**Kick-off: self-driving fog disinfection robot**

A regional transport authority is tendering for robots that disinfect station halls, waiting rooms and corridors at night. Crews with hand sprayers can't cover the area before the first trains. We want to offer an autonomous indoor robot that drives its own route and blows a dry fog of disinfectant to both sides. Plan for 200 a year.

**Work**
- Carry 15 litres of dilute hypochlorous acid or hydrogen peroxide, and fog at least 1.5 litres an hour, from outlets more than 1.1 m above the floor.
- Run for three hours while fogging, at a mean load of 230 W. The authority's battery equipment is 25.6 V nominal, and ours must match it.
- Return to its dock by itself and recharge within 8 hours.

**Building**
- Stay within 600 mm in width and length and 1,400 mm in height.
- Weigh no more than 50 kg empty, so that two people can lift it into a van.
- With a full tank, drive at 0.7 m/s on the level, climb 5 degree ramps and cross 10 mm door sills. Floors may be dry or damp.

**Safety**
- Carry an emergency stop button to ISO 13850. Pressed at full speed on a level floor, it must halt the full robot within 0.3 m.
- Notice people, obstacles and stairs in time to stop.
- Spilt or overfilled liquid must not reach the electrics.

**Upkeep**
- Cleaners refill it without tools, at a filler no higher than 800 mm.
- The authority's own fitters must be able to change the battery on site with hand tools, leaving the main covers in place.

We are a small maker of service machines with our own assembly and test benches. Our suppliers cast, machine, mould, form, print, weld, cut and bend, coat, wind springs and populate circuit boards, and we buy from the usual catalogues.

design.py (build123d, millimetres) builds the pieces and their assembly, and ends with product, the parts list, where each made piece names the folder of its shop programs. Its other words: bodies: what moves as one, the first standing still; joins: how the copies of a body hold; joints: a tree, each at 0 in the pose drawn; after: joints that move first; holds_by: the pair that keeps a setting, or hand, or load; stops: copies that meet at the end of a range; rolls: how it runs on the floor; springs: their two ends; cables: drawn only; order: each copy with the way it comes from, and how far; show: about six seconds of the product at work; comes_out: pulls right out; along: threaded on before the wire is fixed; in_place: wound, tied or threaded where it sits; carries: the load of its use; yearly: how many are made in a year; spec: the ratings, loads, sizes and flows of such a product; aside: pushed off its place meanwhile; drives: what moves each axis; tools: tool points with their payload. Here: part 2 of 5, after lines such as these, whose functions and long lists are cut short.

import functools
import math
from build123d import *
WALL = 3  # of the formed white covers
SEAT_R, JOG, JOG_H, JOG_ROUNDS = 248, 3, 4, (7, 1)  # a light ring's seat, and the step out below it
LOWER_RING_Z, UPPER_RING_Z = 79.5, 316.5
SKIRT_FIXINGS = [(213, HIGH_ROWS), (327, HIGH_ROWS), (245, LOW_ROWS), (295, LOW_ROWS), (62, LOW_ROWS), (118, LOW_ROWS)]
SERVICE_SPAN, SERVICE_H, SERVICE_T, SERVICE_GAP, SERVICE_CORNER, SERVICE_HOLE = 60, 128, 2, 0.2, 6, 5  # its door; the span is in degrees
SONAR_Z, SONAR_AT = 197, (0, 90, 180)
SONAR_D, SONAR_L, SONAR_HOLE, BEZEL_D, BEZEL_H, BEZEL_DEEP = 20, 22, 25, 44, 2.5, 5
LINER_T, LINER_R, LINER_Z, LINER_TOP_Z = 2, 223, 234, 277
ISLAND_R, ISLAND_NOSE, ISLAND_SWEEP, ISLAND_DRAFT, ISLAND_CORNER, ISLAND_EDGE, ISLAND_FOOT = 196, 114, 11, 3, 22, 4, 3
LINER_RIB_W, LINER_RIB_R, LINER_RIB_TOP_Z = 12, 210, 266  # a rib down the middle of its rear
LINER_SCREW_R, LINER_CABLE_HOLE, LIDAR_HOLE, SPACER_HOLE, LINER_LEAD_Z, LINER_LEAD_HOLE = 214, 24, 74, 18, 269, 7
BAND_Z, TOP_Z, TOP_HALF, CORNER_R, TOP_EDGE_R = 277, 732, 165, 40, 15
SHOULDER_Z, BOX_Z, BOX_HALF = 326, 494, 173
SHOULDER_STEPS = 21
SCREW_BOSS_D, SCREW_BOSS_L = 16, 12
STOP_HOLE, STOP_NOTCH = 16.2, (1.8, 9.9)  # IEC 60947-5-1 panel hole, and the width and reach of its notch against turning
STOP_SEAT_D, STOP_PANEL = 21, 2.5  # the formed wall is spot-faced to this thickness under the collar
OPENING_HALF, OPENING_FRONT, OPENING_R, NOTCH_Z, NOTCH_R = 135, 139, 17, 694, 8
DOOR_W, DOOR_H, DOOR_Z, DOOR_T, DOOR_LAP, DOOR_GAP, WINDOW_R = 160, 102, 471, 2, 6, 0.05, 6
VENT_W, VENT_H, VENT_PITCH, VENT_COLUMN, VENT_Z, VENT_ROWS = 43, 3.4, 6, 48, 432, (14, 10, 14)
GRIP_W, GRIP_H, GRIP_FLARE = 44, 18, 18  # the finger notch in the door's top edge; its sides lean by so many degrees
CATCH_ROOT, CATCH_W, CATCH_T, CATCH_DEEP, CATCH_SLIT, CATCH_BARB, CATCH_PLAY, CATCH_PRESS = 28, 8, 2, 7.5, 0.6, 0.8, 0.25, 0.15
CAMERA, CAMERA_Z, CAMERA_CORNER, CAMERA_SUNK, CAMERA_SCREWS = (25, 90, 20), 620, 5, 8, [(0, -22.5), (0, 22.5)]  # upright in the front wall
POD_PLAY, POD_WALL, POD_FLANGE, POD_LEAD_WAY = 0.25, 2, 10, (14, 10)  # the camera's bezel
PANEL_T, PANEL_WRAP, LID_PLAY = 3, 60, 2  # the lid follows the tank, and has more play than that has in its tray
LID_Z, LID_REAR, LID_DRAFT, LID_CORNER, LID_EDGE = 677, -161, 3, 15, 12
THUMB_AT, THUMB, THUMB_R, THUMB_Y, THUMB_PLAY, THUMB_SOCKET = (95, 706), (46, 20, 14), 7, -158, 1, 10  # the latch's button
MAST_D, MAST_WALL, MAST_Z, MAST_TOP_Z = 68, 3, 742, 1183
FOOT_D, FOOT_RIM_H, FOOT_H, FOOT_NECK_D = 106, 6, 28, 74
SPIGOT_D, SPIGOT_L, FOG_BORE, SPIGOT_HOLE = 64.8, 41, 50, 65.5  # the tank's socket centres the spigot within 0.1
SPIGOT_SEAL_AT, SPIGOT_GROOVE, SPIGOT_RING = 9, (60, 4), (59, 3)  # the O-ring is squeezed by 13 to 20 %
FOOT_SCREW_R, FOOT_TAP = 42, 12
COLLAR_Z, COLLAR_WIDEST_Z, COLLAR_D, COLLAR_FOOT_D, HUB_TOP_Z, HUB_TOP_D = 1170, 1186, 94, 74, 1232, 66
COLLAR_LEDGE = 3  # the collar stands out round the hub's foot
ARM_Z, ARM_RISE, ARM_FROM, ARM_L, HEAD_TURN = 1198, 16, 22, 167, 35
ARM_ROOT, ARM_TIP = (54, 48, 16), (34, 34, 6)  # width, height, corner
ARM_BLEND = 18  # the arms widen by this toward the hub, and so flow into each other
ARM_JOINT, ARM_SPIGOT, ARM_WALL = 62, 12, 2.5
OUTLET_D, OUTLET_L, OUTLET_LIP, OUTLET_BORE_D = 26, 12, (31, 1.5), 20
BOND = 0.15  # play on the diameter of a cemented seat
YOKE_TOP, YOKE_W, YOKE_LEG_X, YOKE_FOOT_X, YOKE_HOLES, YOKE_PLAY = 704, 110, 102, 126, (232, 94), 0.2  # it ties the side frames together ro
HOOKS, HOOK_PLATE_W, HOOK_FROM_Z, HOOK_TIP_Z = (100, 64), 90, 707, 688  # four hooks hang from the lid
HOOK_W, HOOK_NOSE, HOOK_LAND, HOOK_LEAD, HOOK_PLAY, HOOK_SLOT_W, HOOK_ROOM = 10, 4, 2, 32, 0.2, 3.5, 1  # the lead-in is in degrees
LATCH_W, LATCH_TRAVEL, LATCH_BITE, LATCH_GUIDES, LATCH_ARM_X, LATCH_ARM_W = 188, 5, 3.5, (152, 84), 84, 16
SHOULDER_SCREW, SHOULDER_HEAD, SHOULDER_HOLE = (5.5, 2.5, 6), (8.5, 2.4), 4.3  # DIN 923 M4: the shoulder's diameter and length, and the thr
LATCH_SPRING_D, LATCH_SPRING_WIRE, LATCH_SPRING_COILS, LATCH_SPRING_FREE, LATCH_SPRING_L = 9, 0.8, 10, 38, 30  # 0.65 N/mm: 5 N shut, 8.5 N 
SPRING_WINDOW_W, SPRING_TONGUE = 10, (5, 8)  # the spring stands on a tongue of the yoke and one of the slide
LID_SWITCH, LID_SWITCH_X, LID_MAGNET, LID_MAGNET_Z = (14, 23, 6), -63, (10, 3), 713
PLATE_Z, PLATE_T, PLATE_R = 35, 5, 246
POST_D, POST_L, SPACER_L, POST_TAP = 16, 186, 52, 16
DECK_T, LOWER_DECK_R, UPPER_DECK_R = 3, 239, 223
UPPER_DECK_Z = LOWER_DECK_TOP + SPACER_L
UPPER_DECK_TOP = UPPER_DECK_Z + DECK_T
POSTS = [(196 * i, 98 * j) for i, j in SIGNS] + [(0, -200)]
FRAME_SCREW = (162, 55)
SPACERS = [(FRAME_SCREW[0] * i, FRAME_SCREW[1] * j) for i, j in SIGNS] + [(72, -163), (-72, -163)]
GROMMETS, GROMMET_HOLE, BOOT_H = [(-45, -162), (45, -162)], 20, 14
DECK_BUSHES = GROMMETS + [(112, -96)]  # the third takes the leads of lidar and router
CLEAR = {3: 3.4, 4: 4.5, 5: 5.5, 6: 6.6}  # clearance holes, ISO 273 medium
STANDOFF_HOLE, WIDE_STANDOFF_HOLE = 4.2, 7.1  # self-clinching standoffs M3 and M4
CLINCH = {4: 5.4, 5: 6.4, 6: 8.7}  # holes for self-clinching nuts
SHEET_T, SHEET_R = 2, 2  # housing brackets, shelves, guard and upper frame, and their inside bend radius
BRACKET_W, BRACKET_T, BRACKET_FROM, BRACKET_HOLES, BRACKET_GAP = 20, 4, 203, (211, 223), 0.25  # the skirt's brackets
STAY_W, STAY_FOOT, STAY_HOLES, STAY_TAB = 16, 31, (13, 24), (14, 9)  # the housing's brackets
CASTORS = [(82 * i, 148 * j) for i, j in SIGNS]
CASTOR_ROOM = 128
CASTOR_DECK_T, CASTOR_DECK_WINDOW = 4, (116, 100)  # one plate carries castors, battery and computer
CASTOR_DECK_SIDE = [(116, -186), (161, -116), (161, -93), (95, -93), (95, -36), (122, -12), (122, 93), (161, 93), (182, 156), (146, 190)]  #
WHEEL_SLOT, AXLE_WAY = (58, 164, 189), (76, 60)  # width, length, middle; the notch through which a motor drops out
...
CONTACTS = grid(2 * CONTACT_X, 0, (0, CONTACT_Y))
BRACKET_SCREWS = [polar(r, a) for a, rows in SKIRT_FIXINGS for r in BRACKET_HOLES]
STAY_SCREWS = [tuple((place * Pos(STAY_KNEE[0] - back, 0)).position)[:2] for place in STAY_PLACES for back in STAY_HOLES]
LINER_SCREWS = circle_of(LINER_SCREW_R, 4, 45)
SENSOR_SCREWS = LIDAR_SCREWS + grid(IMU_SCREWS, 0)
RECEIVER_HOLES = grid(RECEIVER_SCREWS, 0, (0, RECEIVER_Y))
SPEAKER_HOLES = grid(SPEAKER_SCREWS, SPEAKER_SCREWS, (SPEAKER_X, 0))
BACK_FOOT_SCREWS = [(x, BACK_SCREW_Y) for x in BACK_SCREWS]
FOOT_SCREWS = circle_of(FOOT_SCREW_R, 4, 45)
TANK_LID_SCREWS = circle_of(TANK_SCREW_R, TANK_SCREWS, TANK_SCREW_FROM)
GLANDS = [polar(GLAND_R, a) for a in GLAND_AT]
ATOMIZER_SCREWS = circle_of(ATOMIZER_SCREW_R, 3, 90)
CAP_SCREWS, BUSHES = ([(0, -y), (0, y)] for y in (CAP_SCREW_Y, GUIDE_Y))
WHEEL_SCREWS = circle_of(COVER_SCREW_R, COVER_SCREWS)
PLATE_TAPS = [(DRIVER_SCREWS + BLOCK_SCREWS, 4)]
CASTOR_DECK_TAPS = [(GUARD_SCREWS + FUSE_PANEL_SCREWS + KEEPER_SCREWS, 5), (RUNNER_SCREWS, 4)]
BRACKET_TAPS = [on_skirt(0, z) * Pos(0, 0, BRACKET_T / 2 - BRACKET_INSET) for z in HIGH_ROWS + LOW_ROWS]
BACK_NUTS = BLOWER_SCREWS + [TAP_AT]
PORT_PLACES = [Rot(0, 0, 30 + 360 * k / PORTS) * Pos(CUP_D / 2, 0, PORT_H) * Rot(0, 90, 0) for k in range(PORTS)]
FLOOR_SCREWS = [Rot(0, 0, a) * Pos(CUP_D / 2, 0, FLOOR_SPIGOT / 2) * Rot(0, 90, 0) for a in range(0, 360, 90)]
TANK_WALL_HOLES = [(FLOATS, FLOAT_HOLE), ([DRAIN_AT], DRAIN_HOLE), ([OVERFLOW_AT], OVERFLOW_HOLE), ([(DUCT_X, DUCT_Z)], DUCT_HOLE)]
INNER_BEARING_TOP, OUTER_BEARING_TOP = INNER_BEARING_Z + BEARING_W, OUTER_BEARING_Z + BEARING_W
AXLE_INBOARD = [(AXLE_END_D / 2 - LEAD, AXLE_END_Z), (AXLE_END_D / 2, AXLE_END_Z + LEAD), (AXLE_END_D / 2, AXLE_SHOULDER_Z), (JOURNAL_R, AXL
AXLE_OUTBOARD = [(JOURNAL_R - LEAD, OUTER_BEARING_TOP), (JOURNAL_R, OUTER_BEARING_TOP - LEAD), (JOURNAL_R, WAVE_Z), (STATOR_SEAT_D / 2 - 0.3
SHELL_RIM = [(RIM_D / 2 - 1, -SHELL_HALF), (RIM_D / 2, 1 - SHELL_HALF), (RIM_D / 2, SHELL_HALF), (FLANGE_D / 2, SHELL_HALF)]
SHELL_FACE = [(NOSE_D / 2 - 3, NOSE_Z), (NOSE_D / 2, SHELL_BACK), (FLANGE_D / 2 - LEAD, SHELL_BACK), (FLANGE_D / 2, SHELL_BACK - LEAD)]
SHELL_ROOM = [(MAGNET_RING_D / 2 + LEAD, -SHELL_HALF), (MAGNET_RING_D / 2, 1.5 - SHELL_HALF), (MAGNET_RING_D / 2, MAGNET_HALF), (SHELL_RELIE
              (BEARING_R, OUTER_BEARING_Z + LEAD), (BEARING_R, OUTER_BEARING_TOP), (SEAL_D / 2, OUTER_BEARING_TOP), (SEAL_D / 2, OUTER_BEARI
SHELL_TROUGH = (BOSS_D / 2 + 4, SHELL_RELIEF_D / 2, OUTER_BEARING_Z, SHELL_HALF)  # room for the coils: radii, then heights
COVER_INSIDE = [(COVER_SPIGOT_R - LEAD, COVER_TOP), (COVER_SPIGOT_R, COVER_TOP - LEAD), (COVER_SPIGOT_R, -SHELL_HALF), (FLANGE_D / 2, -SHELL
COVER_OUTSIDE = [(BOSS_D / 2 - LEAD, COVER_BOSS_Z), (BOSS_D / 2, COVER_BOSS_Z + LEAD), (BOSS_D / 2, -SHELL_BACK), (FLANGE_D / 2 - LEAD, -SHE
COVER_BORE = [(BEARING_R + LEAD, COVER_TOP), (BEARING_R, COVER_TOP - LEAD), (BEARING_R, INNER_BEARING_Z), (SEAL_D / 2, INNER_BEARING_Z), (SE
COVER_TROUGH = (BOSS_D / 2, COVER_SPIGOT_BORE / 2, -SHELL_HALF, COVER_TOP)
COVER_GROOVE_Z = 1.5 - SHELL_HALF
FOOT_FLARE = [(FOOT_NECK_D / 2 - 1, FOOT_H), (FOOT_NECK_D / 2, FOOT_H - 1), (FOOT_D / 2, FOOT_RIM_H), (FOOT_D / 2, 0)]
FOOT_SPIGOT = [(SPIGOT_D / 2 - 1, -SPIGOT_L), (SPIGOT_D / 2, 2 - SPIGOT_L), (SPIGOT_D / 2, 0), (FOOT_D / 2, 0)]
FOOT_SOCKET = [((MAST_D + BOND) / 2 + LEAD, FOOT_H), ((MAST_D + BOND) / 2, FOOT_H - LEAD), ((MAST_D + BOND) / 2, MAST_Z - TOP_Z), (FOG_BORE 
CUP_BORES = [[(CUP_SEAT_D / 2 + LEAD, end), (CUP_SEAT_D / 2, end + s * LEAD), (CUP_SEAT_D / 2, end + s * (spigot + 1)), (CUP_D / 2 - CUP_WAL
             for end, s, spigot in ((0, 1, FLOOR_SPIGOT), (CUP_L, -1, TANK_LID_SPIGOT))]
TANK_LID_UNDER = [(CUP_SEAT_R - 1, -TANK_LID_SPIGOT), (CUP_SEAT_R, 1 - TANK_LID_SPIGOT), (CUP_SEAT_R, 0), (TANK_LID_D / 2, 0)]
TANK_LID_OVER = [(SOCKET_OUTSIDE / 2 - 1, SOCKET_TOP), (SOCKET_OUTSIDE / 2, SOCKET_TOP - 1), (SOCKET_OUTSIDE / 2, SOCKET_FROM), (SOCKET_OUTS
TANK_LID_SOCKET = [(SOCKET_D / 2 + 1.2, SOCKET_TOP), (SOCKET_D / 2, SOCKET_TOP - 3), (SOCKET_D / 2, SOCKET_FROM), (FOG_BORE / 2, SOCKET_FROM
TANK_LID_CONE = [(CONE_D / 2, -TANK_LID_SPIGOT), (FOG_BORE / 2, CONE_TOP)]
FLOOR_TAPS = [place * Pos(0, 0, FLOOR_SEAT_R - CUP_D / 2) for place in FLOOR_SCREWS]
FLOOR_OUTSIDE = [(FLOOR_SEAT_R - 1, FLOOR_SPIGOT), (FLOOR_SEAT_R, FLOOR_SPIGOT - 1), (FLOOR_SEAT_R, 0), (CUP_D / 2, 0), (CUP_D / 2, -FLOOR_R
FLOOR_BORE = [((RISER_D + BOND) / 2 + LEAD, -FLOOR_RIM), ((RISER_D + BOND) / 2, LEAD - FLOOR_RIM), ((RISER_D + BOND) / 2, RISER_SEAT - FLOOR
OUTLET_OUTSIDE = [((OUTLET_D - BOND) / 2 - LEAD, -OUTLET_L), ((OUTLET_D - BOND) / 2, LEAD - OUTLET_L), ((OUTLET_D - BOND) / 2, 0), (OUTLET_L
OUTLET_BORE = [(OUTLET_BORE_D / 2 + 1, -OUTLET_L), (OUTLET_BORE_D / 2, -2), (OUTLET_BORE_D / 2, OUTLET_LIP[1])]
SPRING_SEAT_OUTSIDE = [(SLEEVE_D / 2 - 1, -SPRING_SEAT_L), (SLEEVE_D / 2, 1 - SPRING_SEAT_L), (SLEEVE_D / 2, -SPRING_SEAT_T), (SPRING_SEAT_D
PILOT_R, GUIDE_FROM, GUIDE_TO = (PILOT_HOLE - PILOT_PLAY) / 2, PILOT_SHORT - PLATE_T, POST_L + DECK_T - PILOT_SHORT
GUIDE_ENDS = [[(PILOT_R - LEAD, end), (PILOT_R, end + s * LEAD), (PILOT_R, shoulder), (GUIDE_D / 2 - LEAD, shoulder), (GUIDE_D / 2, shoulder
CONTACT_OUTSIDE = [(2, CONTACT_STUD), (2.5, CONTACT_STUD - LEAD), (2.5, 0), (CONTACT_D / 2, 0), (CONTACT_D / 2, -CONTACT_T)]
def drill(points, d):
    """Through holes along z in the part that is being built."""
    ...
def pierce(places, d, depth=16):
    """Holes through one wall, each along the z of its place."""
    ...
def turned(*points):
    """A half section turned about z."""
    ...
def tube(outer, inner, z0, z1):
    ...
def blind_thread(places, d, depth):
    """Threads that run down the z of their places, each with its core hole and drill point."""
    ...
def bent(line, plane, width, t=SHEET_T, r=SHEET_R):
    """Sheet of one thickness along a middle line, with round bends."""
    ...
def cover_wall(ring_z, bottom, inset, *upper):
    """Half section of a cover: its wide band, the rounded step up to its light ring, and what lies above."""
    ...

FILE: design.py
def make_service_door():
    with BuildPart() as door:
        with BuildSketch(Plane.XZ.rotated((-SERVICE_SPAN / 2, 0, 0))):
            with Locations((0, SERVICE_R + SERVICE_T / 2)):
                Rectangle(SERVICE_H, SERVICE_T)
        revolve(axis=Axis.X, revolution_arc=SERVICE_SPAN)
        fillet(door.edges().sort_by(SortBy.LENGTH)[:4], SERVICE_CORNER)
        for places, d in SERVICE_HOLES:
            add(pierce(places, d), mode=Mode.SUBTRACT)
    return door.part


@functools.cache
def liner_body(inset, below=0):
    """The island that hides spacers and cables; its nose sweeps back out of the lidar's view."""
    foot = LINER_Z + LINER_T - inset
    less = inset + (foot - LINER_Z) * tan(ISLAND_DRAFT)
    nose, far = ISLAND_NOSE - less / math.cos(math.radians(ISLAND_SWEEP)), 2 * ISLAND_R
    with BuildPart(mode=Mode.PRIVATE) as body:
        with BuildSketch(Plane.XY.offset(foot)) as plan:
            with Locations(Rot(0, 0, 90)):
                Circle(ISLAND_R - less)
            Polygon((-far, -far), (far, -far), (far, nose - far * tan(ISLAND_SWEEP)), (0, nose), (-far, nose - far * tan(ISLAND_SWEEP)), align=None, mode=Mode.INTERSECT)
            fillet(plan.vertices(), ISLAND_CORNER - less)
        extrude(amount=LINER_TOP_Z - LINER_Z - LINER_T, taper=ISLAND_DRAFT)
        fillet(body.faces().sort_by(Axis.Z)[-1].edges(), ISLAND_EDGE - inset)
        with BuildPart(mode=Mode.PRIVATE) as rib:
            with BuildSketch(Plane.XY.offset(foot)):
                SlotCenterPoint((0, LINER_RIB_W / 2 - ISLAND_R), (0, LINER_RIB_W / 2 - LINER_RIB_R), LINER_RIB_W - 2 * less)
            extrude(amount=LINER_RIB_TOP_Z - LINER_Z - LINER_T, taper=ISLAND_DRAFT)
            fillet(rib.faces().sort_by(Axis.Z)[-1].edges(), ISLAND_EDGE - inset)
        add(rib)
        fillet(body.edges(Select.NEW).filter_by(lambda edge: edge.center().Z > foot + 1), ISLAND_EDGE + inset)
        with Locations((0, 0, foot)):
            Cylinder(LINER_R + below, LINER_T + 5, align=DOWN)
        flange = body.faces().filter_by(Plane.XY).sort_by(Axis.Z)[1]
        fillet(flange.inner_wires()[0].edges(), ISLAND_FOOT + inset)
    return body.part


def make_slot_liner():
    with BuildPart() as liner:
        add(liner_body(0))
        add(liner_body(LINER_T, 5), mode=Mode.SUBTRACT)
        split(bisect_by=Plane.XY.offset(LINER_Z - 0.5), keep=Keep.TOP)
        add(drill([(0, LIDAR_Y)], LIDAR_HOLE), mode=Mode.SUBTRACT)
        add(drill(SPACERS, SPACER_HOLE), mode=Mode.SUBTRACT)
        add(drill(GROMMETS, LINER_CABLE_HOLE), mode=Mode.SUBTRACT)
        add(drill([SUMP_AT], SUMP_WAY), mode=Mode.SUBTRACT)
        add(pierce([LINER_LEAD], LINER_LEAD_HOLE, 8), mode=Mode.SUBTRACT)
        add(drill(LINER_SCREWS, CLEAR[3]), mode=Mode.SUBTRACT)
    return liner.part


def housing_plan(z, half, reach):
    """A square with round corners; where they meet, a circle."""
    flat = half - corner_radius(half, reach)
    if flat < 0.01:
        end = polar(half, 0.2)
        side = Edge.make_three_point_arc((end[0], -end[1], z), (half, 0, z), (*end, z))
    else:
        end = (half, flat)
        side = Edge.make_line((half, -flat, z), (half, flat, z))
    corner = Edge.make_three_point_arc((*end, z), (*polar(reach, 45), z), (end[1], end[0], z))
    return Wire([edge.rotate(Axis.Z, 90 * k) for k in range(4) for edge in (side, corner)])


@functools.cache
def housing_body(inset, below=0):
    sections = []
    for k in range(SHOULDER_STEPS + 1):
        z = SHOULDER_Z + (BOX_Z - SHOULDER_Z) * k / SHOULDER_STEPS
        inward = [inset / math.cos(math.radians(housing_lean(z, a))) if 0 < k < SHOULDER_STEPS else inset for a in (0, 45)]
        sections.append(housing_plan(z, *(size - less for size, less in zip(housing_at(z), inward))))
    with BuildPart(mode=Mode.PRIVATE) as body:
        for z, half in ((BOX_Z, BOX_HALF), (TOP_Z - inset, TOP_HALF)):
            with BuildSketch(Plane.XY.offset(z)):
                RectangleRounded(2 * (half - inset), 2 * (half - inset), CORNER_R - inset)
        loft(ruled=True)
        fillet(body.faces().sort_by(Axis.Z)[-1].edges(), TOP_EDGE_R - inset)
        add(Solid.make_loft(sections))  # the shoulder flows from the round base into the square box
        with BuildSketch(Plane.XZ):
            add(cover_wall(UPPER_RING_Z, BAND_Z - below, inset, (wall_r(SHOULDER_Z, UPPER_RING_Z) - inset, SHOULDER_Z), (0, SHOULDER_Z)))
        revolve(axis=Axis.Z)
    return body.part


def lid_opening():
    with BuildSketch(Plane.XY.offset(NOTCH_Z + NOTCH_R), mode=Mode.PRIVATE) as opening:  # it runs out at the rear
        with Locations((0, OPENING_FRONT)):
            RectangleRounded(2 * OPENING_HALF, OPENING_FRONT + BOX_HALF + OPENING_R, OPENING_R, align=(Align.CENTER, Align.MAX))
    return opening.sketch


def lid_notch():
    with BuildSketch(Plane.XZ.offset(OPENING_HALF), mode=Mode.PRIVATE) as notch:
        with Locations((0, NOTCH_Z)):
            RectangleRounded(2 * OPENING_HALF, 4 * NOTCH_R, NOTCH_R, align=(Align.CENTER, Align.MIN))
    return notch.sketch


def vent_window():
    with BuildSketch(Plane.XZ.offset(OPENING_HALF), mode=Mode.PRIVATE) as window:
        with Locations((0, DOOR_Z)):
            RectangleRounded(DOOR_W - 2 * DOOR_LAP, DOOR_H - 2 * DOOR_LAP, WINDOW_R)
    return window.sketch


def camera_outline(margin, z=0):
    with BuildSketch(Plane.XY.offset(z), mode=Mode.PRIVATE) as outline:
        RectangleRounded(CAMERA[0] + 2 * margin, CAMERA[1] + 2 * margin, CAMERA_CORNER + margin)
    return outline.sketch


def camera_window():
    return CAMERA_PLACE * camera_outline(2 * POD_PLAY + POD_WALL)


def make_housing():
    with BuildPart() as housing:
        add(housing_body(0))
        add(housing_body(WALL, 5), mode=Mode.SUBTRACT)
        for outline in (lid_opening(), lid_notch(), vent_window()):
            extrude(outline, amount=SEAT_R, mode=Mode.SUBTRACT)
        extrude(camera_window(), amount=2 * WALL, both=True, mode=Mode.SUBTRACT)
        add(pierce([place * STAY_SCREW for place in STAY_PLACES], CLEAR[5]), mode=Mode.SUBTRACT)
        add(pierce(STRAP_SEATS, STRAP_WAY), mode=Mode.SUBTRACT)
        for place, d in HOUSING_HOLES:
            add(pierce([place], d, 10), mode=Mode.SUBTRACT)
        with BuildSketch(Plane(STOP_PLACE)):  # the stop button's seat
            Circle(STOP_SEAT_D / 2)
        extrude(amount=WALL, mode=Mode.SUBTRACT)
        with BuildSketch(Plane(STOP_PLACE)):
            Circle(STOP_HOLE / 2)
            SlotCenterPoint((0, STOP_NOTCH[1] / 2), (0, STOP_NOTCH[1] - STOP_NOTCH[0] / 2), STOP_NOTCH[0])
        extrude(amount=-2 * WALL, mode=Mode.SUBTRACT)
    return housing.part


def door_section(low, high, back, front):
    """A strip that follows the housing's rear wall, between two offsets from it."""
    heights = [low + k * (high - low) / 18 for k in range(19)]
    inner, outer = ([tuple((on_rear(0, z) * Pos(0, 0, off)).position)[1:] for z in heights] for off in (back, front))
    with BuildSketch(Plane.YZ, mode=Mode.PRIVATE) as section:
        with BuildLine():
            Spline(*inner)
            Line(inner[-1], outer[-1])
            Spline(*outer)
            Line(outer[0], inner[0])
        make_face()
    return section.sketch


def make_vent_door():
    edge, rib = DOOR_W / 2 - DOOR_LAP - CATCH_PLAY, DOOR_H / 2 - DOOR_LAP - WINDOW_R
    with BuildPart() as door:
        extrude(door_section(DOOR_Z - DOOR_H / 2 - 3, DOOR_Z + DOOR_H / 2 + 3, DOOR_GAP, DOOR_GAP + DOOR_T), amount=DOOR_W, both=True)
        with BuildSketch(Plane.XZ) as face:
            with Locations((0, DOOR_Z)):
                RectangleRounded(DOOR_W, DOOR_H, 4)
            with Locations(*[(VENT_COLUMN * (c - 1), VENT_Z + VENT_PITCH * k) for c, rows in enumerate(VENT_ROWS) for k in range(rows)]):
                Rectangle(VENT_W, VENT_H, mode=Mode.SUBTRACT)
            with Locations((0, DOOR_Z + (DOOR_H - GRIP_H) / 2)):
                Trapezoid(GRIP_W + 2 * GRIP_H * tan(GRIP_FLARE), GRIP_H, 90 - GRIP_FLARE, rotation=180, mode=Mode.SUBTRACT)
            fillet(face.vertices(Select.LAST), 3)
        extrude(amount=SEAT_R, mode=Mode.INTERSECT)
        for s in (-1, 1):  # a bar along each side of the window stands on a root in its middle; each end is a spring arm with a barb
            side = Pos(s * (edge - CATCH_T / 2), 0)
            extrude(side * door_section(DOOR_Z - rib, DOOR_Z + rib, -CATCH_DEEP, DOOR_GAP - CATCH_SLIT), amount=CATCH_T / 2, both=True)
            extrude(side * door_section(DOOR_Z - CATCH_ROOT / 2, DOOR_Z + CATCH_ROOT / 2, -WALL, DOOR_GAP + DOOR_T / 2), amount=CATCH_T / 2, both=True)
            for z in (DOOR_Z - rib + CATCH_W / 2 + 1, DOOR_Z + rib - CATCH_W / 2 - 1):
                with BuildSketch(Plane(on_rear(0, z) * Rot(90, 0, 0))):  # its back face slopes at 45 degrees: it draws the door in, and lets go at 4 N
                    tip, crest = edge + CATCH_PLAY + CATCH_BARB, CATCH_PRESS - WALL - CATCH_BARB
                    outline = [(edge - 0.5, crest + tip - edge + 0.5), (tip, crest), (tip, crest - 0.5), (edge - 0.5, 0.3 - CATCH_DEEP)]
                    Polygon(*[(s * x, y) for x, y in outline[::-s]], align=None)
                extrude(amount=CATCH_W / 2, both=True)
    return door.part


@functools.cache
def lid_body(inset, below=0):
    with BuildPart(mode=Mode.PRIVATE) as body:
        for z in (LID_Z - below, LID_TOP - inset):
            less = inset + (z - LID_Z) * tan(LID_DRAFT)
            with BuildSketch(Plane.XY.offset(z)):
                with Locations((0, (LID_FRONT + LID_REAR) / 2)):
                    RectangleRounded(2 * (LID_HALF - less), LID_FRONT - LID_REAR - 2 * less, LID_CORNER - inset)
        loft(ruled=True)
        fillet(body.faces().sort_by(Axis.Z)[-1].edges(), LID_EDGE - inset)
    return body.part


def button_notch():
    with BuildSketch(Plane(THUMB_PLACE), mode=Mode.PRIVATE) as notch:  # open below, so that the lid lifts off the button
        with Locations((0, THUMB[1] / 2 + THUMB_PLAY)):
            RectangleRounded(THUMB[0] + 2 * THUMB_PLAY, LID_TOP - LID_Z, THUMB_R + THUMB_PLAY, align=(Align.CENTER, Align.MAX))
    return notch.sketch


def make_lid():
    with BuildPart() as lid:
        add(lid_body(0))
        add(lid_body(WALL, 5), mode=Mode.SUBTRACT)
        add(drill([(0, 0)], SPIGOT_HOLE), mode=Mode.SUBTRACT)
        add(drill(FOOT_SCREWS, CLEAR[4]), mode=Mode.SUBTRACT)
        extrude(button_notch(), amount=2 * WALL, both=True, mode=Mode.SUBTRACT)
    return lid.part


def make_top_panel():
    with BuildPart() as panel:
        add(bent(PANEL_LINE, Plane.YZ, 2 * LID_HALF, PANEL_T, PANEL_R))
        fillet(panel.edges().filter_by(Axis.Z).group_by(Axis.Y)[-1], OPENING_R - LID_PLAY)
        add(drill([(0, 0)], SPIGOT_HOLE), mode=Mode.SUBTRACT)
        add(drill(FOOT_SCREWS, CLEAR[4]), mode=Mode.SUBTRACT)
    return panel.part


def make_sensor_bezel():
    with BuildPart() as bezel:
        with Locations((0, 0, BEZEL_H)):
            Cylinder(BEZEL_D / 2, 2 * BEZEL_H, align=DOWN)
        chamfer(bezel.edges().group_by(Axis.Z)[-1], 1.5)
        with Locations((0, 0, -wall_r(SONAR_Z))):  # its back fits the round skirt
            Cylinder(wall_r(SONAR_Z) + 0.1, 2 * BEZEL_D, rotation=(0, 90, 0), mode=Mode.SUBTRACT)
        with Locations((0, 0, 1)):
            Cylinder(SONAR_HOLE / 2 - 0.2, BEZEL_DEEP + 1, align=DOWN)
        chamfer(bezel.edges().group_by(Axis.Z)[0], LEAD)
        add(turned((0, -10), (SONAR_D / 2, -10), (SONAR_D / 2, 1), (SONAR_D / 2 + 3, BEZEL_H), (0, BEZEL_H)), mode=Mode.SUBTRACT)
    return bezel.part


def make_camera_bezel():
    floor, sleeve = -CAMERA_SUNK - POD_WALL, POD_PLAY + POD_WALL
    with BuildPart() as bezel:
        loft([camera_outline(POD_FLANGE, BOND / 2), camera_outline(sleeve, CAMERA[2] - CAMERA_SUNK)], ruled=True)
        extrude(camera_outline(sleeve, floor), amount=BOND - floor)
        extrude(camera_outline(POD_PLAY, -CAMERA_SUNK), amount=CAMERA[2], mode=Mode.SUBTRACT)
        chamfer(bezel.faces().sort_by(Axis.Z)[-1].inner_wires()[0].edges(), LEAD)
        with Locations((0, -CAMERA[1] / 2 - sleeve, floor)):  # way for the lead and its plug
            Box(POD_LEAD_WAY[0], 2 * POD_LEAD_WAY[1], -floor - WALL, align=UP, mode=Mode.SUBTRACT)
        add(drill(CAMERA_SCREWS, CLEAR[3]), mode=Mode.SUBTRACT)
    return bezel.part


# ---- Yoke and lid latch
def spring_window(way):
    """Room for the latch's spring, with its seat and tongue at the end that lies this way along y."""
    with BuildSketch(mode=Mode.PRIVATE) as window:
        with Locations(Pos(LATCH_ARM_X, way * LATCH_SPRING_L / 2) * Rot(0, 0, 90 - 90 * way)):
            Rectangle(SPRING_WINDOW_W, LATCH_SPRING_L + 2, align=(Align.CENTER, Align.MAX))
            SlotOverall(2 * SPRING_TONGUE[1], SPRING_TONGUE[0], rotation=90, mode=Mode.SUBTRACT)
    return window.sketch


def make_yoke():
    with BuildPart() as yoke:
        add(bent(YOKE_LINE, Plane.XZ, YOKE_W))
        with BuildSketch():
            Circle(SOCKET_OUTSIDE / 2 + YOKE_PLAY)
            with Locations(*grid(*HOOKS, (0, HOOK_NOSE / 2))):
                Rectangle(HOOK_SLOT_W, HOOK_W + HOOK_NOSE + 2 * HOOK_ROOM)
            add(spring_window(1))
        extrude(amount=TOP_Z, mode=Mode.SUBTRACT)
        add(drill(LATCH_SCREWS, SHOULDER_HOLE), mode=Mode.SUBTRACT)
        add(drill(YOKE_SCREWS, CLEAR[5]), mode=Mode.SUBTRACT)  # wide for M4, so that it finds the socket before it is screwed down
    return yoke.part


def make_latch_slide():
    with BuildPart() as slide:
        with BuildSketch() as outline:
            Rectangle(LATCH_W, YOKE_W)
            with Locations((LATCH_ARM_X, 0)):  # an arm reaches back to the button
                Rectangle(LATCH_ARM_W, THUMB_SOCKET - THUMB[2] - THUMB_Y, align=(Align.CENTER, Align.MAX))
            fillet(outline.vertices(), 0.8)
            with Locations((0, -LATCH_TRAVEL / 2)):
                SlotCenterToCenter(LATCH_TRAVEL, SOCKET_OUTSIDE + 2, rotation=90, mode=Mode.SUBTRACT)
                with Locations(*LATCH_SCREWS):  # the slots' ends are its stops
                    SlotCenterToCenter(LATCH_TRAVEL - HOOK_PLAY, SHOULDER_SCREW[0] + HOOK_PLAY, rotation=90, mode=Mode.SUBTRACT)
            with Locations(*grid(*HOOKS, (0, HOOK_W / 2 + HOOK_NOSE - LATCH_BITE))):
                Rectangle(HOOK_SLOT_W + 1, HOOK_W + HOOK_NOSE - LATCH_BITE + LATCH_TRAVEL + HOOK_ROOM, align=(Align.CENTER, Align.MAX), mode=Mode.SUBTRACT)
            add(spring_window(-1), mode=Mode.SUBTRACT)
        extrude(amount=SHEET_T)
    return slide.part


def make_latch_spring():
    return make_pipe(LATCH_SPRING_D, LATCH_SPRING_WIRE, LATCH_SPRING_L)


def make_latch_button():
    with BuildPart() as button:
        with BuildSketch():
            RectangleRounded(*THUMB[:2], THUMB_R)
        extrude(amount=-THUMB[2])
        fillet(button.faces().sort_by(Axis.Z)[-1].edges(), 1)
        with Locations((LATCH_ARM_X - THUMB_AT[0], LATCH_Z + SHEET_T / 2 - THUMB_AT[1], -THUMB[2])):  # socket for the slide's arm
            Box(LATCH_ARM_W + 2 * BOND, SHEET_T + 2 * BOND, THUMB_SOCKET, align=UP, mode=Mode.SUBTRACT)
    return button.part


def make_lid_catch():
    back, front, tip, ledge = -HOOK_W / 2, HOOK_W / 2, HOOK_W / 2 + HOOK_NOSE, LATCH_Z - HOOK_PLAY
    lead_in = (ledge - HOOK_LAND - HOOK_TIP_Z) * tan(HOOK_LEAD)
    with BuildPart() as catch:
        add(bent(HOOK_LINE, Plane.XZ, HOOK_PLATE_W))
        with BuildSketch(Plane.YZ):
            with Locations((0, HOOK_FROM_Z)):
                Rectangle(HOOK_PLATE_W, TOP_Z - HOOK_FROM_Z, align=(Align.CENTER, Align.MIN))
            with GridLocations(HOOKS[1], 0, 2, 1):
                Polygon((back, HOOK_FROM_Z), (back, HOOK_TIP_Z + 2), (back + 1, HOOK_TIP_Z), (tip - lead_in, HOOK_TIP_Z), (tip, ledge - HOOK_LAND), (tip, ledge), (front, ledge), (front, HOOK_FROM_Z), align=None)
        extrude(amount=HOOKS[0], both=True, mode=Mode.INTERSECT)
        add(drill([(0, 0)], SPIGOT_HOLE), mode=Mode.SUBTRACT)
        add(drill(FOOT_SCREWS, CLEAR[4]), mode=Mode.SUBTRACT)
    return catch.part


# ---- Mast and head
def make_mast_foot():
    with BuildPart() as foot:
        add(turned(*FOOT_SPIGOT, *FOOT_FLARE[-2::-1], *FOOT_SOCKET, (FOG_BORE / 2, -SPIGOT_L)))
        with Locations((0, 0, SPIGOT_SEAL_AT - SPIGOT_L)):
            add(tube(FOOT_D, SPIGOT_GROOVE[0], -SPIGOT_GROOVE[1] / 2, SPIGOT_GROOVE[1] / 2), mode=Mode.SUBTRACT)
        add(blind_thread(below(FOOT_SCREWS, 0), 4, FOOT_TAP), mode=Mode.SUBTRACT)
    return foot.part


def make_pipe(d, wall, length):
    with BuildPart() as pipe:
        Cylinder(d / 2, length, align=UP)
        Cylinder(d / 2 - wall, length, align=UP, mode=Mode.SUBTRACT)
    return pipe.part


def make_mast():
    return make_pipe(MAST_D, MAST_WALL, MAST_TOP_Z - MAST_Z)


def arm_section(along, inset=0, wider=0):
    wide, high, corner = (root + (tip - root) * (along - ARM_FROM) / (ARM_L - ARM_FROM) for root, tip in zip(ARM_ROOT, ARM_TIP))
    with BuildSketch(Plane.XY.offset(along), mode=Mode.PRIVATE) as section:
        RectangleRounded(wide + wider - 2 * inset, high - 2 * inset, corner - inset)
    return section.sketch


def arm_body(start, end, inset=0):
    """A length of an arm, along its own z."""
    with BuildPart(mode=Mode.PRIVATE) as body:
        loft([arm_section(along, inset) for along in (start, end)], ruled=True)
    return body.part


def arm_root():
    with BuildPart(mode=Mode.PRIVATE) as root:
        loft([arm_section(ARM_JOINT - share * (ARM_JOINT - ARM_FROM), wider=ARM_BLEND * share ** 2) for share in (1, 0.5, 0)])
    return root.part


def make_head_hub():
    bore, socket, end = MAST_D / 2 - MAST_WALL, MAST_D / 2 + BOND, ARM_JOINT + ARM_SPIGOT
    with BuildPart() as hub:
        with BuildSketch(Plane.XZ) as half:
            Polygon((0, COLLAR_Z), (COLLAR_FOOT_D / 2, COLLAR_Z), (COLLAR_D / 2, COLLAR_WIDEST_Z - 3), (COLLAR_D / 2, COLLAR_WIDEST_Z), (COLLAR_D / 2 - COLLAR_LEDGE, COLLAR_WIDEST_Z),
                    (HUB_TOP_D / 2, HUB_TOP_Z), (0, HUB_TOP_Z), align=None)
            fillet(half.vertices().group_by(Axis.X)[-1], 1.5)
            fillet(half.vertices().group_by(Axis.Y)[-1].sort_by(Axis.X)[-1], 3)
        revolve(axis=Axis.Z)
        with Locations(*ARMS):
            add(arm_root())
            add(arm_body(ARM_JOINT - 1, end, ARM_WALL + BOND))  # spigots for the arms
        add(turned((0, COLLAR_Z), (socket + LEAD, COLLAR_Z), (socket, COLLAR_Z + 1), (socket, MAST_TOP_Z), (bore, MAST_TOP_Z), (bore, MAST_TOP_Z + 2), (COLLAR_D / 2 - COLLAR_LEDGE - 4, COLLAR_WIDEST_Z + 4),
                   (HUB_TOP_D / 2 - ARM_WALL, HUB_TOP_Z - ARM_WALL), (0, HUB_TOP_Z - ARM_WALL)), mode=Mode.SUBTRACT)
        with Locations(*ARMS):
            add(arm_body(ARM_FROM, end + 1, 2 * ARM_WALL - 0.5), mode=Mode.SUBTRACT)
    return hub.part


def make_head_arm():
    with BuildPart() as arm:
        add(arm_body(ARM_JOINT, ARM_L))
        add(arm_body(ARM_JOINT - 1, ARM_L - ARM_WALL, ARM_WALL), mode=Mode.SUBTRACT)
        add(drill([(0, 0)], OUTLET_D), mode=Mode.SUBTRACT)
    return arm.part


def make_outlet():
    with BuildPart() as outlet:
        add(turned(*OUTLET_OUTSIDE, *OUTLET_BORE[::-1]))
    return outlet.part


# ---- Chassis
def make_base_plate():
    with BuildPart() as plate:
        with BuildSketch():
            Circle(PLATE_R)
            with Locations(*CASTORS):
                Circle(CASTOR_ROOM / 2, mode=Mode.SUBTRACT)
            with GridLocations(2 * WHEEL_SLOT[2], 0, 2, 1):
                RectangleRounded(*WHEEL_SLOT[:2], 6, mode=Mode.SUBTRACT)
            with GridLocations(2 * WHEEL_SLOT[2] - WHEEL_SLOT[0], 0, 2, 1):
                RectangleRounded(*AXLE_WAY, 6, mode=Mode.SUBTRACT)
            with Locations(*[Rot(0, 0, a) * Pos(BRACKET_SEAT_R + BRACKET_W / 2, 0) for a, rows in SKIRT_FIXINGS]):
                RectangleRounded(BRACKET_W, BRACKET_W + 4, 1.5, mode=Mode.SUBTRACT)
        extrude(amount=PLATE_T)
        for points, d in [(POSTS + LOWER_POSTS, CLEAR[6]), (GUIDES, PILOT_HOLE), (CONTACTS, CONTACT_HOLE), ([SUMP_EXIT], SUMP_WAY), *PLATE_TAPS]:
            add(drill(points, d), mode=Mode.SUBTRACT)
    return plate.part


def make_castor_deck():
    with BuildPart() as deck:
        with BuildSketch() as outline:
            Polygon(*CASTOR_DECK_SIDE, *[(-x, y) for x, y in CASTOR_DECK_SIDE[::-1]], align=None)
            fillet(outline.vertices(), 6)
            with Locations((0, BATTERY_Y)):
                RectangleRounded(*CASTOR_DECK_WINDOW, 15, mode=Mode.SUBTRACT)
        extrude(amount=CASTOR_DECK_T)
        for points, d in [(LOWER_POSTS, CLEAR[6]), (CASTOR_SCREWS, CLINCH[6]), (COMPUTER_SCREWS, WIDE_STANDOFF_HOLE), *CASTOR_DECK_TAPS]:
            add(drill(points, d), mode=Mode.SUBTRACT)
    return deck.part

def make_lower_deck():
    with BuildPart() as deck:
        Cylinder(LOWER_DECK_R, DECK_T, align=UP)
        for points, d in [(POSTS + SPACERS, CLEAR[6]), (GUIDES, PILOT_HOLE), (BRACKET_SCREWS + ROUTER_SCREWS, CLINCH[4]), (SENSOR_SCREWS + RECEIVER_HOLES + GUARD_PROPS, CLEAR[3]),
                          (DECK_BUSHES, GROMMET_HOLE), (LINER_SCREWS, STANDOFF_HOLE), ([SUMP_AT], SUMP_WAY)]:
            add(drill(points, d), mode=Mode.SUBTRACT)
    return deck.part


def make_upper_deck():
    with BuildPart() as deck:
        Cylinder(UPPER_DECK_R, DECK_T, align=UP)
        for points, d in [(SPACERS, CLEAR[6]), (STAY_SCREWS + BACK_FOOT_SCREWS, CLEAR[4]), (GROMMETS, GROMMET_HOLE), ([SUMP_AT], SUMP_WAY), ([(SPEAKER_X, 0)], LOUDSPEAKER_CUT), (SPEAKER_HOLES + CLIFF_SCREWS, 3)]:
            add(drill(points, d), mode=Mode.SUBTRACT)
    return deck.part


def make_pillar(d, length):
    """A round bar with an M6 thread in each end."""
    with BuildPart() as pillar:
        Cylinder(d / 2, length, align=UP)
        chamfer(pillar.edges().filter_by(GeomType.CIRCLE), LEAD)
        add(blind_thread([OVER, Pos(0, 0, length)], 6, POST_TAP), mode=Mode.SUBTRACT)
    return pillar.part


def make_post():
    return make_pillar(POST_D, POST_L)


def make_deck_spacer():
    return make_pillar(POST_D, SPACER_L)


def make_guide_shaft():
    with BuildPart() as shaft:
        add(turned((0, GUIDE_FROM), *GUIDE_ENDS[0], *GUIDE_ENDS[1][::-1], (0, GUIDE_TO)))
        add(blind_thread([Pos(0, 0, GUIDE_FROM) * OVER, Pos(0, 0, GUIDE_TO)], 6, POST_TAP), mode=Mode.SUBTRACT)
    return shaft.part


def make_skirt_bracket():
    with BuildPart() as bracket:
        add(bent(BRACKET_LINE, Plane.XZ, BRACKET_W, BRACKET_T, BRACKET_T))
        add(drill([(r, 0) for r in BRACKET_HOLES], CLEAR[4]), mode=Mode.SUBTRACT)
        add(pierce(BRACKET_TAPS, 4), mode=Mode.SUBTRACT)  # M4
    return bracket.part


def make_housing_bracket():
    with BuildPart() as bracket:
        add(bent(STAY_LINE, Plane.XZ, STAY_W))
        add(drill([(STAY_KNEE[0] - back, 0) for back in STAY_HOLES], CLINCH[4]), mode=Mode.SUBTRACT)
        add(pierce([STAY_SCREW * Pos(0, 0, -STAY_INSET)], CLINCH[5]), mode=Mode.SUBTRACT)
    return bracket.part


def make_screw_boss():
    with BuildPart() as boss:
        add(tube(SCREW_BOSS_D, CLEAR[5], 0, SCREW_BOSS_L))
    return boss.part


def make_battery_guard():
    with BuildPart() as guard:
        add(bent(GUARD_LINE, Plane.XZ, GUARD_W))
        add(bent(GUARD_TAB_LINE, Plane.YZ, GUARD_TAB[0]))  # the pack is pushed home against this tab
        add(drill(grid(*GUARD_HOLES), CLEAR[5]), mode=Mode.SUBTRACT)
        add(drill([(x, y - BATTERY_Y) for x, y in GUARD_PROPS], STANDOFF_HOLE), mode=Mode.SUBTRACT)
    return guard.part


def make_battery_runner():
    with BuildPart() as runner:
        with BuildSketch():
            RectangleRounded(*RUNNER[:2], 5)
        extrude(amount=RUNNER[2])
        with Locations(*above(RUNNER_HOLES, RUNNER[2])):
            CounterSinkHole(CLEAR[4] / 2, COUNTERSINK / 2, counter_sink_angle=90)
    return runner.part


def make_battery_stop():
    with BuildPart() as stop:
        add(bent(KEEPER_LINE, Plane.YZ, KEEPER_W))
        fillet(stop.edges().filter_by(Axis.Y).group_by(Axis.Z)[-1] + stop.edges().filter_by(Axis.Z).group_by(Axis.Y)[-1], 4)
        add(drill(KEEPER_SCREWS, CLEAR[5]), mode=Mode.SUBTRACT)
    return stop.part


def make_fuse_panel():
    with BuildPart() as panel:
        add(bent(FUSE_PANEL_LINE, Plane.YZ, FUSE_PANEL[0]))
        fillet(panel.edges().filter_by(Axis.Y).group_by(Axis.Z)[-1], 5)
        add(drill(FUSE_PANEL_HOLES, CLEAR[5]), mode=Mode.SUBTRACT)
        with BuildSketch(Plane.XZ):
            with Locations((0, MAIN_SWITCH_Z)):
                Circle(MAIN_SWITCH_HOLE / 2)
            with Locations((0, FUSE_BOX_Z)):
                Rectangle(FUSE_BOX[0] + 0.5, FUSE_BOX[1] + 0.5)
            with Locations(*SWITCH_SCREWS):
                Circle(CLEAR[4] / 2)
        extrude(amount=SHEET_T, mode=Mode.SUBTRACT)
    return panel.part


def make_shelf():
    with BuildPart() as shelf:
        with BuildSketch():
            with Locations((0, SHELF_Y)):
                RectangleRounded(*SHELF, 8)
        extrude(amount=SHEET_T)
        for points, d in [(SHELF_POSTS, CLEAR[6]), (POWER_BOARD_SCREWS, STANDOFF_HOLE)]:
            add(drill(points, d), mode=Mode.SUBTRACT)
    return shelf.part


def make_board(size):
    with BuildPart() as board:
        with BuildSketch():
            RectangleRounded(*size, BOARD_CORNER)
        extrude(amount=BOARD_T)
        add(drill(board_holes(size), BOARD_HOLE), mode=Mode.SUBTRACT)
    return board.part


def make_power_board():
    with BuildPart() as board:
        add(make_board(POWER_BOARD))
        add(drill([PLUG_PEG_AT], PLUG_PEG_HOLE), mode=Mode.SUBTRACT)
    return board.part


def make_fog_board():
    return make_board(FOG_BOARD)


def make_contact_block():
    with BuildPart() as block:
        with BuildSketch():
            RectangleRounded(*CONTACT_BLOCK[:2], 8)
        extrude(amount=CONTACT_BLOCK[2])
        add(drill(grid(2 * CONTACT_X, 0), CLEAR[5]), mode=Mode.SUBTRACT)
        add(drill(grid(CONTACT_BLOCK_SCREWS, 0), CLEAR[4]), mode=Mode.SUBTRACT)
    return block.part


def make_charging_contact():
    with BuildPart() as contact:
        add(turned((0, CONTACT_STUD), *CONTACT_OUTSIDE, (0, -CONTACT_T)))  # M5 stud
    return contact.part


# ---- Suspension and hub motor
def make_slider():
    with BuildPart() as slider:
        Box(SLIDER_W, SLIDER_L, SLIDER_H, align=UP)
        Box(SLIDER_W, AXLE_SLOT_W, AXLE_FLATS - CLAMP_GAP, align=UP, mode=Mode.SUBTRACT)  # shallower than the flats, so that the cap squeezes
        add(drill(BUSHES, BUSH_D), mode=Mode.SUBTRACT)
        chamfer(slider.edges().filter_by(GeomType.CIRCLE), LEAD)
        add(blind_thread(below(CAP_SCREWS, 0), 6, CAP_TAP), mode=Mode.SUBTRACT)
    return slider.part


def make_axle_cap():
    with BuildPart() as cap:
        with BuildSketch():
            RectangleRounded(*CAP, 5)
        extrude(amount=CAP_T)
        add(drill(CAP_SCREWS, CLEAR[6]), mode=Mode.SUBTRACT)
    return cap.part


def make_guide_foot():
    with BuildPart() as foot:
        add(tube(SLEEVE_D, SLEEVE_BORE, 0, GUIDE_FOOT_L))
    return foot.part


def make_spring_seat():
    with BuildPart() as seat:
        add(turned(*SPRING_SEAT_OUTSIDE, (SLEEVE_BORE / 2, 0), (SLEEVE_BORE / 2, -SPRING_SEAT_L)))
    return seat.part


def make_spring():
    return make_pipe(SPRING_D, SPRING_WIRE, SPRING_L)


def make_axle():
    with BuildPart() as axle:
        add(turned((AXLE_BORE / 2, AXLE_END_Z), *AXLE_INBOARD, *AXLE_OUTBOARD[::-1], (0, OUTER_BEARING_TOP), (0, AXLE_BORE_END + AXLE_BORE / 2 / tan(59)), (AXLE_BORE / 2, AXLE_BORE_END)))
        with Locations(*[(s * (AXLE_FLATS + 4) / 2, 0, AXLE_SHOULDER_Z) for s in (-1, 1)]):  # flats for the clamp
            Box(4, AXLE_END_D, AXLE_SHOULDER_Z - AXLE_END_Z, align=DOWN, mode=Mode.SUBTRACT)
        with BuildSketch(Plane.YZ):  # the motor's cable comes out of the bore here
            with Locations((0, CABLE_SLOT_Z)):
                SlotOverall(*CABLE_SLOT, rotation=90)
        extrude(amount=COLLAR_ON_AXLE, mode=Mode.SUBTRACT)
        with BuildSketch(Plane.YZ.offset(KEY_DEPTH - STATOR_SEAT_D / 2)):
            with Locations((0, KEY_Z)):
                SlotOverall(*KEY[:2], rotation=90)
        extrude(amount=-KEY[2], mode=Mode.SUBTRACT)
    return axle.part


def make_motor_shell():
    with BuildPart() as shell:
        add(turned(*SHELL_RIM, *SHELL_FACE[::-1], (0, NOSE_Z), (0, SHELL_ROOM[-1][1]), *SHELL_ROOM[::-1]))
        add(tube(2 * SHELL_TROUGH[1], 2 * SHELL_TROUGH[0], *SHELL_TROUGH[2:]), mode=Mode.SUBTRACT)
        add(blind_thread(below(WHEEL_SCREWS, -SHELL_HALF), 4, COVER_TAP), mode=Mode.SUBTRACT)
    return shell.part


def make_motor_cover():
    with BuildPart() as cover:
        add(turned(*COVER_OUTSIDE, *COVER_INSIDE[::-1], *COVER_BORE))
        add(tube(2 * COVER_TROUGH[1], 2 * COVER_TROUGH[0], *COVER_TROUGH[2:]), mode=Mode.SUBTRACT)
        add(tube(MAGNET_RING_D, COVER_GROOVE[0], COVER_GROOVE_Z, COVER_GROOVE_Z + COVER_GROOVE[1]), mode=Mode.SUBTRACT)
        add(drill(WHEEL_SCREWS, CLEAR[4]), mode=Mode.SUBTRACT)
    return cover.part


# ---- Upper frame, tank and fog unit
def make_side_frame():
    with BuildPart() as frame:
        add(bent(FRAME_LINE, Plane.XZ, FRAME_WIDTHS[2]))
        with BuildSketch(Plane.YZ):
            side = [(FRAME_WIDTHS[0] / 2, UPPER_DECK_Z), (FRAME_WIDTHS[0] / 2, UPPER_DECK_TOP + 20), (FRAME_WIDTHS[1] / 2, FRAME_WAIST_Z), (FRAME_WIDTHS[2] / 2, LID_Z - 20), (FRAME_WIDTHS[2] / 2, LID_Z + 1)]
            Polygon(*side, *[(-y, z) for y, z in side[::-1]], align=None)
            with Locations(*[(0, z) for z in FRAME_WINDOWS_Z]):
                RectangleRounded(*FRAME_WINDOW, 15, mode=Mode.SUBTRACT)
        extrude(amount=SEAT_R, mode=Mode.INTERSECT)
        with BuildSketch():
            with Locations(*[(0, s * (FRAME_RELIEF[1] + FRAME_WIDTHS[2] / 2)) for s in (-1, 1)]):
                RectangleRounded(2 * FRAME_RELIEF[0], FRAME_WIDTHS[2], 8)
        extrude(amount=TOP_Z, mode=Mode.SUBTRACT)
        add(drill([(FRAME_SCREW[0], s * FRAME_SCREW[1]) for s in (-1, 1)], CLEAR[6]), mode=Mode.SUBTRACT)
        add(drill(YOKE_SCREWS[:2], CLINCH[4]), mode=Mode.SUBTRACT)
        add(pierce(STRAP_SEATS[:2], CLINCH[6], 50), mode=Mode.SUBTRACT)
    return frame.part


def make_rear_panel():
    with BuildPart() as panel:
        add(bent(BACK_LINE, Plane.YZ, BACK_W))
        fillet(panel.edges().filter_by(Axis.Y).group_by(Axis.Z)[-1], 5)
        add(drill(BACK_FOOT_SCREWS, CLINCH[4]), mode=Mode.SUBTRACT)
        for points, d in ((BACK_NUTS, CLINCH[4]), (FOG_BOARD_SCREWS, STANDOFF_HOLE)):
            add(pierce([on_back(*p) for p in points], d), mode=Mode.SUBTRACT)
    return panel.part


@functools.cache
def tray_body(inset, above=0):
    less = inset - above * tan(TRAY_DRAFT)
    half, ear, back = TRAY_HALF - less, TRAY_EAR[0] + less, TRAY_EAR[1] + less
    side = [(half, TRAY_FRONT - less, TRAY_CORNER - less), (half, back, TRAY_CORNER - less), (ear, back, TRAY_EAR_ROUNDS[0] - less), (ear, TRAY_REAR + less, TRAY_EAR_ROUNDS[1] + less)]
    corners = [(-x, y, r) for x, y, r in side] + side[::-1]
    with BuildPart(mode=Mode.PRIVATE) as body:
        with BuildSketch(Plane.XY.offset(TRAY_H + above)) as rim:
            Polygon(*[(x, y) for x, y, r in corners], align=None)
            for x, y, r in corners:
                fillet(rim.vertices().sort_by_distance((x, y, 0))[0], r)
        extrude(amount=inset - TRAY_H - above, taper=TRAY_DRAFT)
        fillet(body.faces().sort_by(Axis.Z)[0].edges(), TRAY_EDGE - inset)
    return body.part


def make_drip_tray():
    with BuildPart() as tray:
        add(tray_body(0))
        add(tray_body(TRAY_T, 5), mode=Mode.SUBTRACT)
        add(drill([SUMP_AT], SUMP_BORE), mode=Mode.SUBTRACT)
    return tray.part


def make_board_hood():
    with BuildPart() as hood:
        add(bent(HOOD_LINE, Plane.YZ, HOOD_W, HOOD_T, HOOD_T))
        with BuildSketch():  # the housing's leads pass here
            with Locations((0, -HOOD_HALF)):
                RectangleRounded(HOOD_NOTCH[0], 2 * HOOD_NOTCH[1], 5)
        extrude(amount=HOOD_T, mode=Mode.SUBTRACT)
        fillet(hood.edges().filter_by(Axis.Z).group_by(Axis.Y)[0], 3)
        add(drill(board_holes(FOG_BOARD), CLEAR[3]), mode=Mode.SUBTRACT)
    return hood.part


@functools.cache
def tank_body(inset):
    with BuildPart(mode=Mode.PRIVATE) as body:
        with BuildSketch(Plane.XY.offset(TANK_Z + inset)):
            with Locations((0, TANK_Y)):
                RectangleRounded(TANK[0] - 2 * inset, TANK[1] - 2 * inset, TANK_CORNER - inset)
        extrude(amount=TANK[2] - 2 * inset)
        rims = body.edges().group_by(Axis.Z)
        fillet(rims[0] + rims[-1], TANK_EDGE - inset)
    return body.part


def make_tank():
    with BuildPart() as tank:
        add(tank_body(0))
        add(tank_body(TANK_WALL), mode=Mode.SUBTRACT)
        for points, d in (([(0, 0)], TANK_MOUTH), (NECKS, FILLER_BORE), (TANK_LID_SCREWS, RIVET_NUT_HOLE)):
            add(pierce([(*p, TANK_TOP) for p in points], d), mode=Mode.SUBTRACT)
        for points, d in TANK_WALL_HOLES:
            add(pierce([on_tank(*p) for p in points], d), mode=Mode.SUBTRACT)
    return tank.part


def make_tank_gasket():
    with BuildPart() as gasket:
        add(tube(*GASKET, 0, GASKET_T))
    return gasket.part


def make_tank_lid():
    with BuildPart() as lid:
        add(turned(*TANK_LID_UNDER, *TANK_LID_OVER[::-1], *TANK_LID_SOCKET, *TANK_LID_CONE[::-1]))
        add(tube(2 * GASKET_GROOVE[1], 2 * GASKET_GROOVE[0], 0, GASKET_GROOVE[2]), mode=Mode.SUBTRACT)
        add(drill(TANK_LID_SCREWS, CLEAR[5]), mode=Mode.SUBTRACT)
        add(drill(GLANDS, GLAND_D), mode=Mode.SUBTRACT)  # M12 x 1.5
    return lid.part


def make_fog_cup():
    with BuildPart() as cup:
        add(turned((CUP_D / 2, 0), (CUP_D / 2, CUP_L), *CUP_BORES[1], *CUP_BORES[0][::-1]))
        add(pierce(PORT_PLACES, PORT_D), mode=Mode.SUBTRACT)  # liquid runs out over their sills, and air comes in above
        add(pierce(FLOOR_SCREWS, CLEAR[4]), mode=Mode.SUBTRACT)
    return cup.part


def make_cup_floor():
    with BuildPart() as floor:
        add(turned(*FLOOR_OUTSIDE, *FLOOR_BORE, (RISER_D / 2 - RISER_WALL, FLOOR_SPIGOT)))
        add(drill(ATOMIZER_SCREWS, CLEAR[4]), mode=Mode.SUBTRACT)
        add(blind_thread(FLOOR_TAPS, 4, FLOOR_TAP), mode=Mode.SUBTRACT)
    return floor.part


def make_riser():
    return make_pipe(RISER_D, RISER_WALL, RISER_L)


def make_air_duct():
    mouth = BLOWER_AT[1] + BLOWER_MOUTH_H
    room = (BLOWER_MOUTH + 2 * DUCT_PLAY, BLOWER_T + 2 * DUCT_PLAY)
    with BuildPart() as duct:
        with BuildLine(Plane.YZ) as path:
            FilletPolyline((DUCT_Y, mouth + DUCT_TAPER), (DUCT_Y, DUCT_Z), (TANK_REAR + DUCT_NOSE, DUCT_Z), radius=DUCT_BEND)
        for inset, mode in ((0, Mode.ADD), (DUCT_WALL, Mode.SUBTRACT)):
            with BuildSketch(Plane((0, DUCT_Y, mouth + DUCT_FLOAT))):
                RectangleRounded(*(size + 2 * DUCT_WALL - 3.5 * inset for size in room), 3)
            with BuildSketch(Plane((0, DUCT_Y, mouth + DUCT_TAPER))):
                Circle(DUCT_D / 2 - inset)
            loft(mode=mode)
            with BuildSketch(Plane((0, DUCT_Y, mouth + DUCT_TAPER))):
                Circle(DUCT_D / 2 - inset)
            sweep(path=path.line, mode=mode)
        with BuildSketch(Plane((0, DUCT_Y, mouth + DUCT_FLOAT))):  # socket for the blower's mouth
            RectangleRounded(*(size + 2 * DUCT_WALL for size in room), 3)
            Rectangle(*room, mode=Mode.SUBTRACT)
        extrude(amount=-DUCT_FLOAT - DUCT_SOCKET)
        chamfer(duct.faces().sort_by(Axis.Z)[0].inner_wires()[0].edges(), DUCT_TAPE[0] - DUCT_PLAY)
    return duct.part


def make_pad(size):
    with BuildPart() as pad:
        with BuildSketch():
            RectangleRounded(*size[:2], 3)
        extrude(amount=size[2])
    return pad.part


def make_battery_pad():
    return make_pad(BATTERY_PAD)


def make_tank_pad():
    return make_pad(TANK_PAD)


def make_side_pad():
    return make_pad(SIDE_PAD)


# ---- Standard parts
BUTTON_HEADS = {3: (5.7, 1.65, 2), 4: (7.6, 2.2, 2.5), 5: (9.5, 2.75, 3), 6: (10.5, 3.3, 4)}  # ISO 7380: across, high, key


def hexagon(across, z0, z1):
    with BuildPart(mode=Mode.PRIVATE) as prism:
        with BuildSketch(Plane.XY.offset(z0)):
            RegularPolygon(across / 2, 6, major_radius=False)
        extrude(amount=z1 - z0)
    return prism.part


@functools.cache
def make_screw(d, length):
    across, high, key = BUTTON_HEADS[d]
    with BuildPart() as screw:
        with BuildSketch(Plane.XZ):
            with BuildLine():
                Polyline((0.2 * across, high), (0, high), (0, -length), (0.4 * d, -length), (d / 2, 0.1 * d - length), (d / 2, 0), (across / 2, 0), (across / 2, 0.15 * high))
                RadiusArc((across / 2, 0.15 * high), (0.2 * across, high), -0.6 * across)
            make_face()
        revolve(axis=Axis.Z)
        add(hexagon(key, 0.4 * high, high), mode=Mode.SUBTRACT)
    return screw.part


def make_cap_screw():
    with BuildPart() as screw:  # ISO 4762 M6 x 20
        Cylinder(5, 6, align=UP)
        Cylinder(3, 20, align=DOWN)
        add(hexagon(5, 2.7, 6), mode=Mode.SUBTRACT)
    return screw.part


SUNK_HEAD = 8.96


def make_countersunk_screw():
    with BuildPart() as screw:  # ISO 10642 M4 x 10
        add(turned((0, 0), (SUNK_HEAD / 2, 0), (2, 2 - SUNK_HEAD / 2), (2, -9.6), (1.6, -10), (0, -10)))
        add(hexagon(2.5, -1.5, 0), mode=Mode.SUBTRACT)
    return screw.part


def make_shoulder_screw():
    (d, long, thread_l), (across, high) = SHOULDER_SCREW, SHOULDER_HEAD
    with BuildPart() as screw:
        add(turned((0, -thread_l), (1.6, -thread_l), (2, 0.4 - thread_l), (2, 0), (d / 2, 0), (d / 2, long), (across / 2, long), (across / 2, long + high), (0, long + high)))
        with Locations((0, 0, long + high)):
            Box(across, 1.2, high, mode=Mode.SUBTRACT)
    return screw.part


def make_thumb_screw():
    with BuildPart() as screw:  # DIN 464 M5 x 8
        add(turned((0, -8), (2, -8), (2.5, -7.5), (2.5, 0), (5, 0), (5, 7.5), (10, 7.5), (10, 11), (9.5, 11.5), (0, 11.5)))
        with PolarLocations(10, 57):
            Box(0.6, 0.6, 24, rotation=(0, 0, 45), mode=Mode.SUBTRACT)  # knurl
    return screw.part


def make_lifting_strap():
    with BuildPart() as strap:
        add(bent(STRAP_LINE, Plane.YZ, *STRAP_SECTION, STRAP_BEND))
        add(drill([(0, -STRAP_HOLES / 2), (0, STRAP_HOLES / 2)], CLEAR[6]), mode=Mode.SUBTRACT)
    return strap.part


def make_lid_magnet():
    with BuildPart() as magnet:
        Cylinder(LID_MAGNET[0] / 2, LID_MAGNET[1], align=UP)
    return magnet.part


def make_nut(d, across, high, z=0):
    with BuildPart() as nut:
        add(hexagon(across, z, z + high))
        add(drill([(0, 0)], d), mode=Mode.SUBTRACT)
    return nut.part


def make_clinch_nut(d):
    across, high = {4: (7.9, 2), 5: (8.7, 2), 6: (11, 4)}[d]
    with BuildPart() as nut:
        add(turned((d / 2, -0.9), (CLINCH[d] / 2, -0.9), (CLINCH[d] / 2, 0), (across / 2, 0), (across / 2, high), (d / 2, high)))
    return nut.part


def make_rivet_nut():
    (across, high), (start, end), r = RIVET_NUT_HEAD, RIVET_NUT_THREAD, RIVET_NUT_HOLE / 2
    with BuildPart() as nut:
        add(turned((0, -RIVET_NUT_L), (r - LEAD, -RIVET_NUT_L), (r, LEAD - RIVET_NUT_L), (r, 0), (across / 2, 0), (across / 2, high), (2.8, high), (2.8, -start), (2.5, -start), (2.5, -end), (0, -end)))
    return nut.part


def make_ring(outer, inner, z0, z1):
    with BuildPart() as ring:
        add(tube(outer, inner, z0, z1))
    return ring.part


def make_bearing_inner_ring():
    with BuildPart() as ring:
        add(tube(BEARING_SPLIT, BEARING_BORE, 0, BEARING_W))
        with Locations((0, 0, BEARING_W / 2)):
            Torus(BALL_PITCH_D / 2, BALL_D / 2, mode=Mode.SUBTRACT)  # raceway
    return ring.part


def make_bearing_outer_ring():
    with BuildPart() as ring:  # with its seals and its row of balls
        add(tube(BEARING_D, BEARING_SPLIT + 0.1, 0, BEARING_W))
        with Locations((0, 0, BEARING_W / 2)):
            Torus(BALL_PITCH_D / 2, BALL_D / 2 - 0.05)
    return ring.part


def make_o_ring(bore, cord):
    with BuildPart() as ring:
        Torus((bore + cord) / 2, cord / 2)
    return ring.part
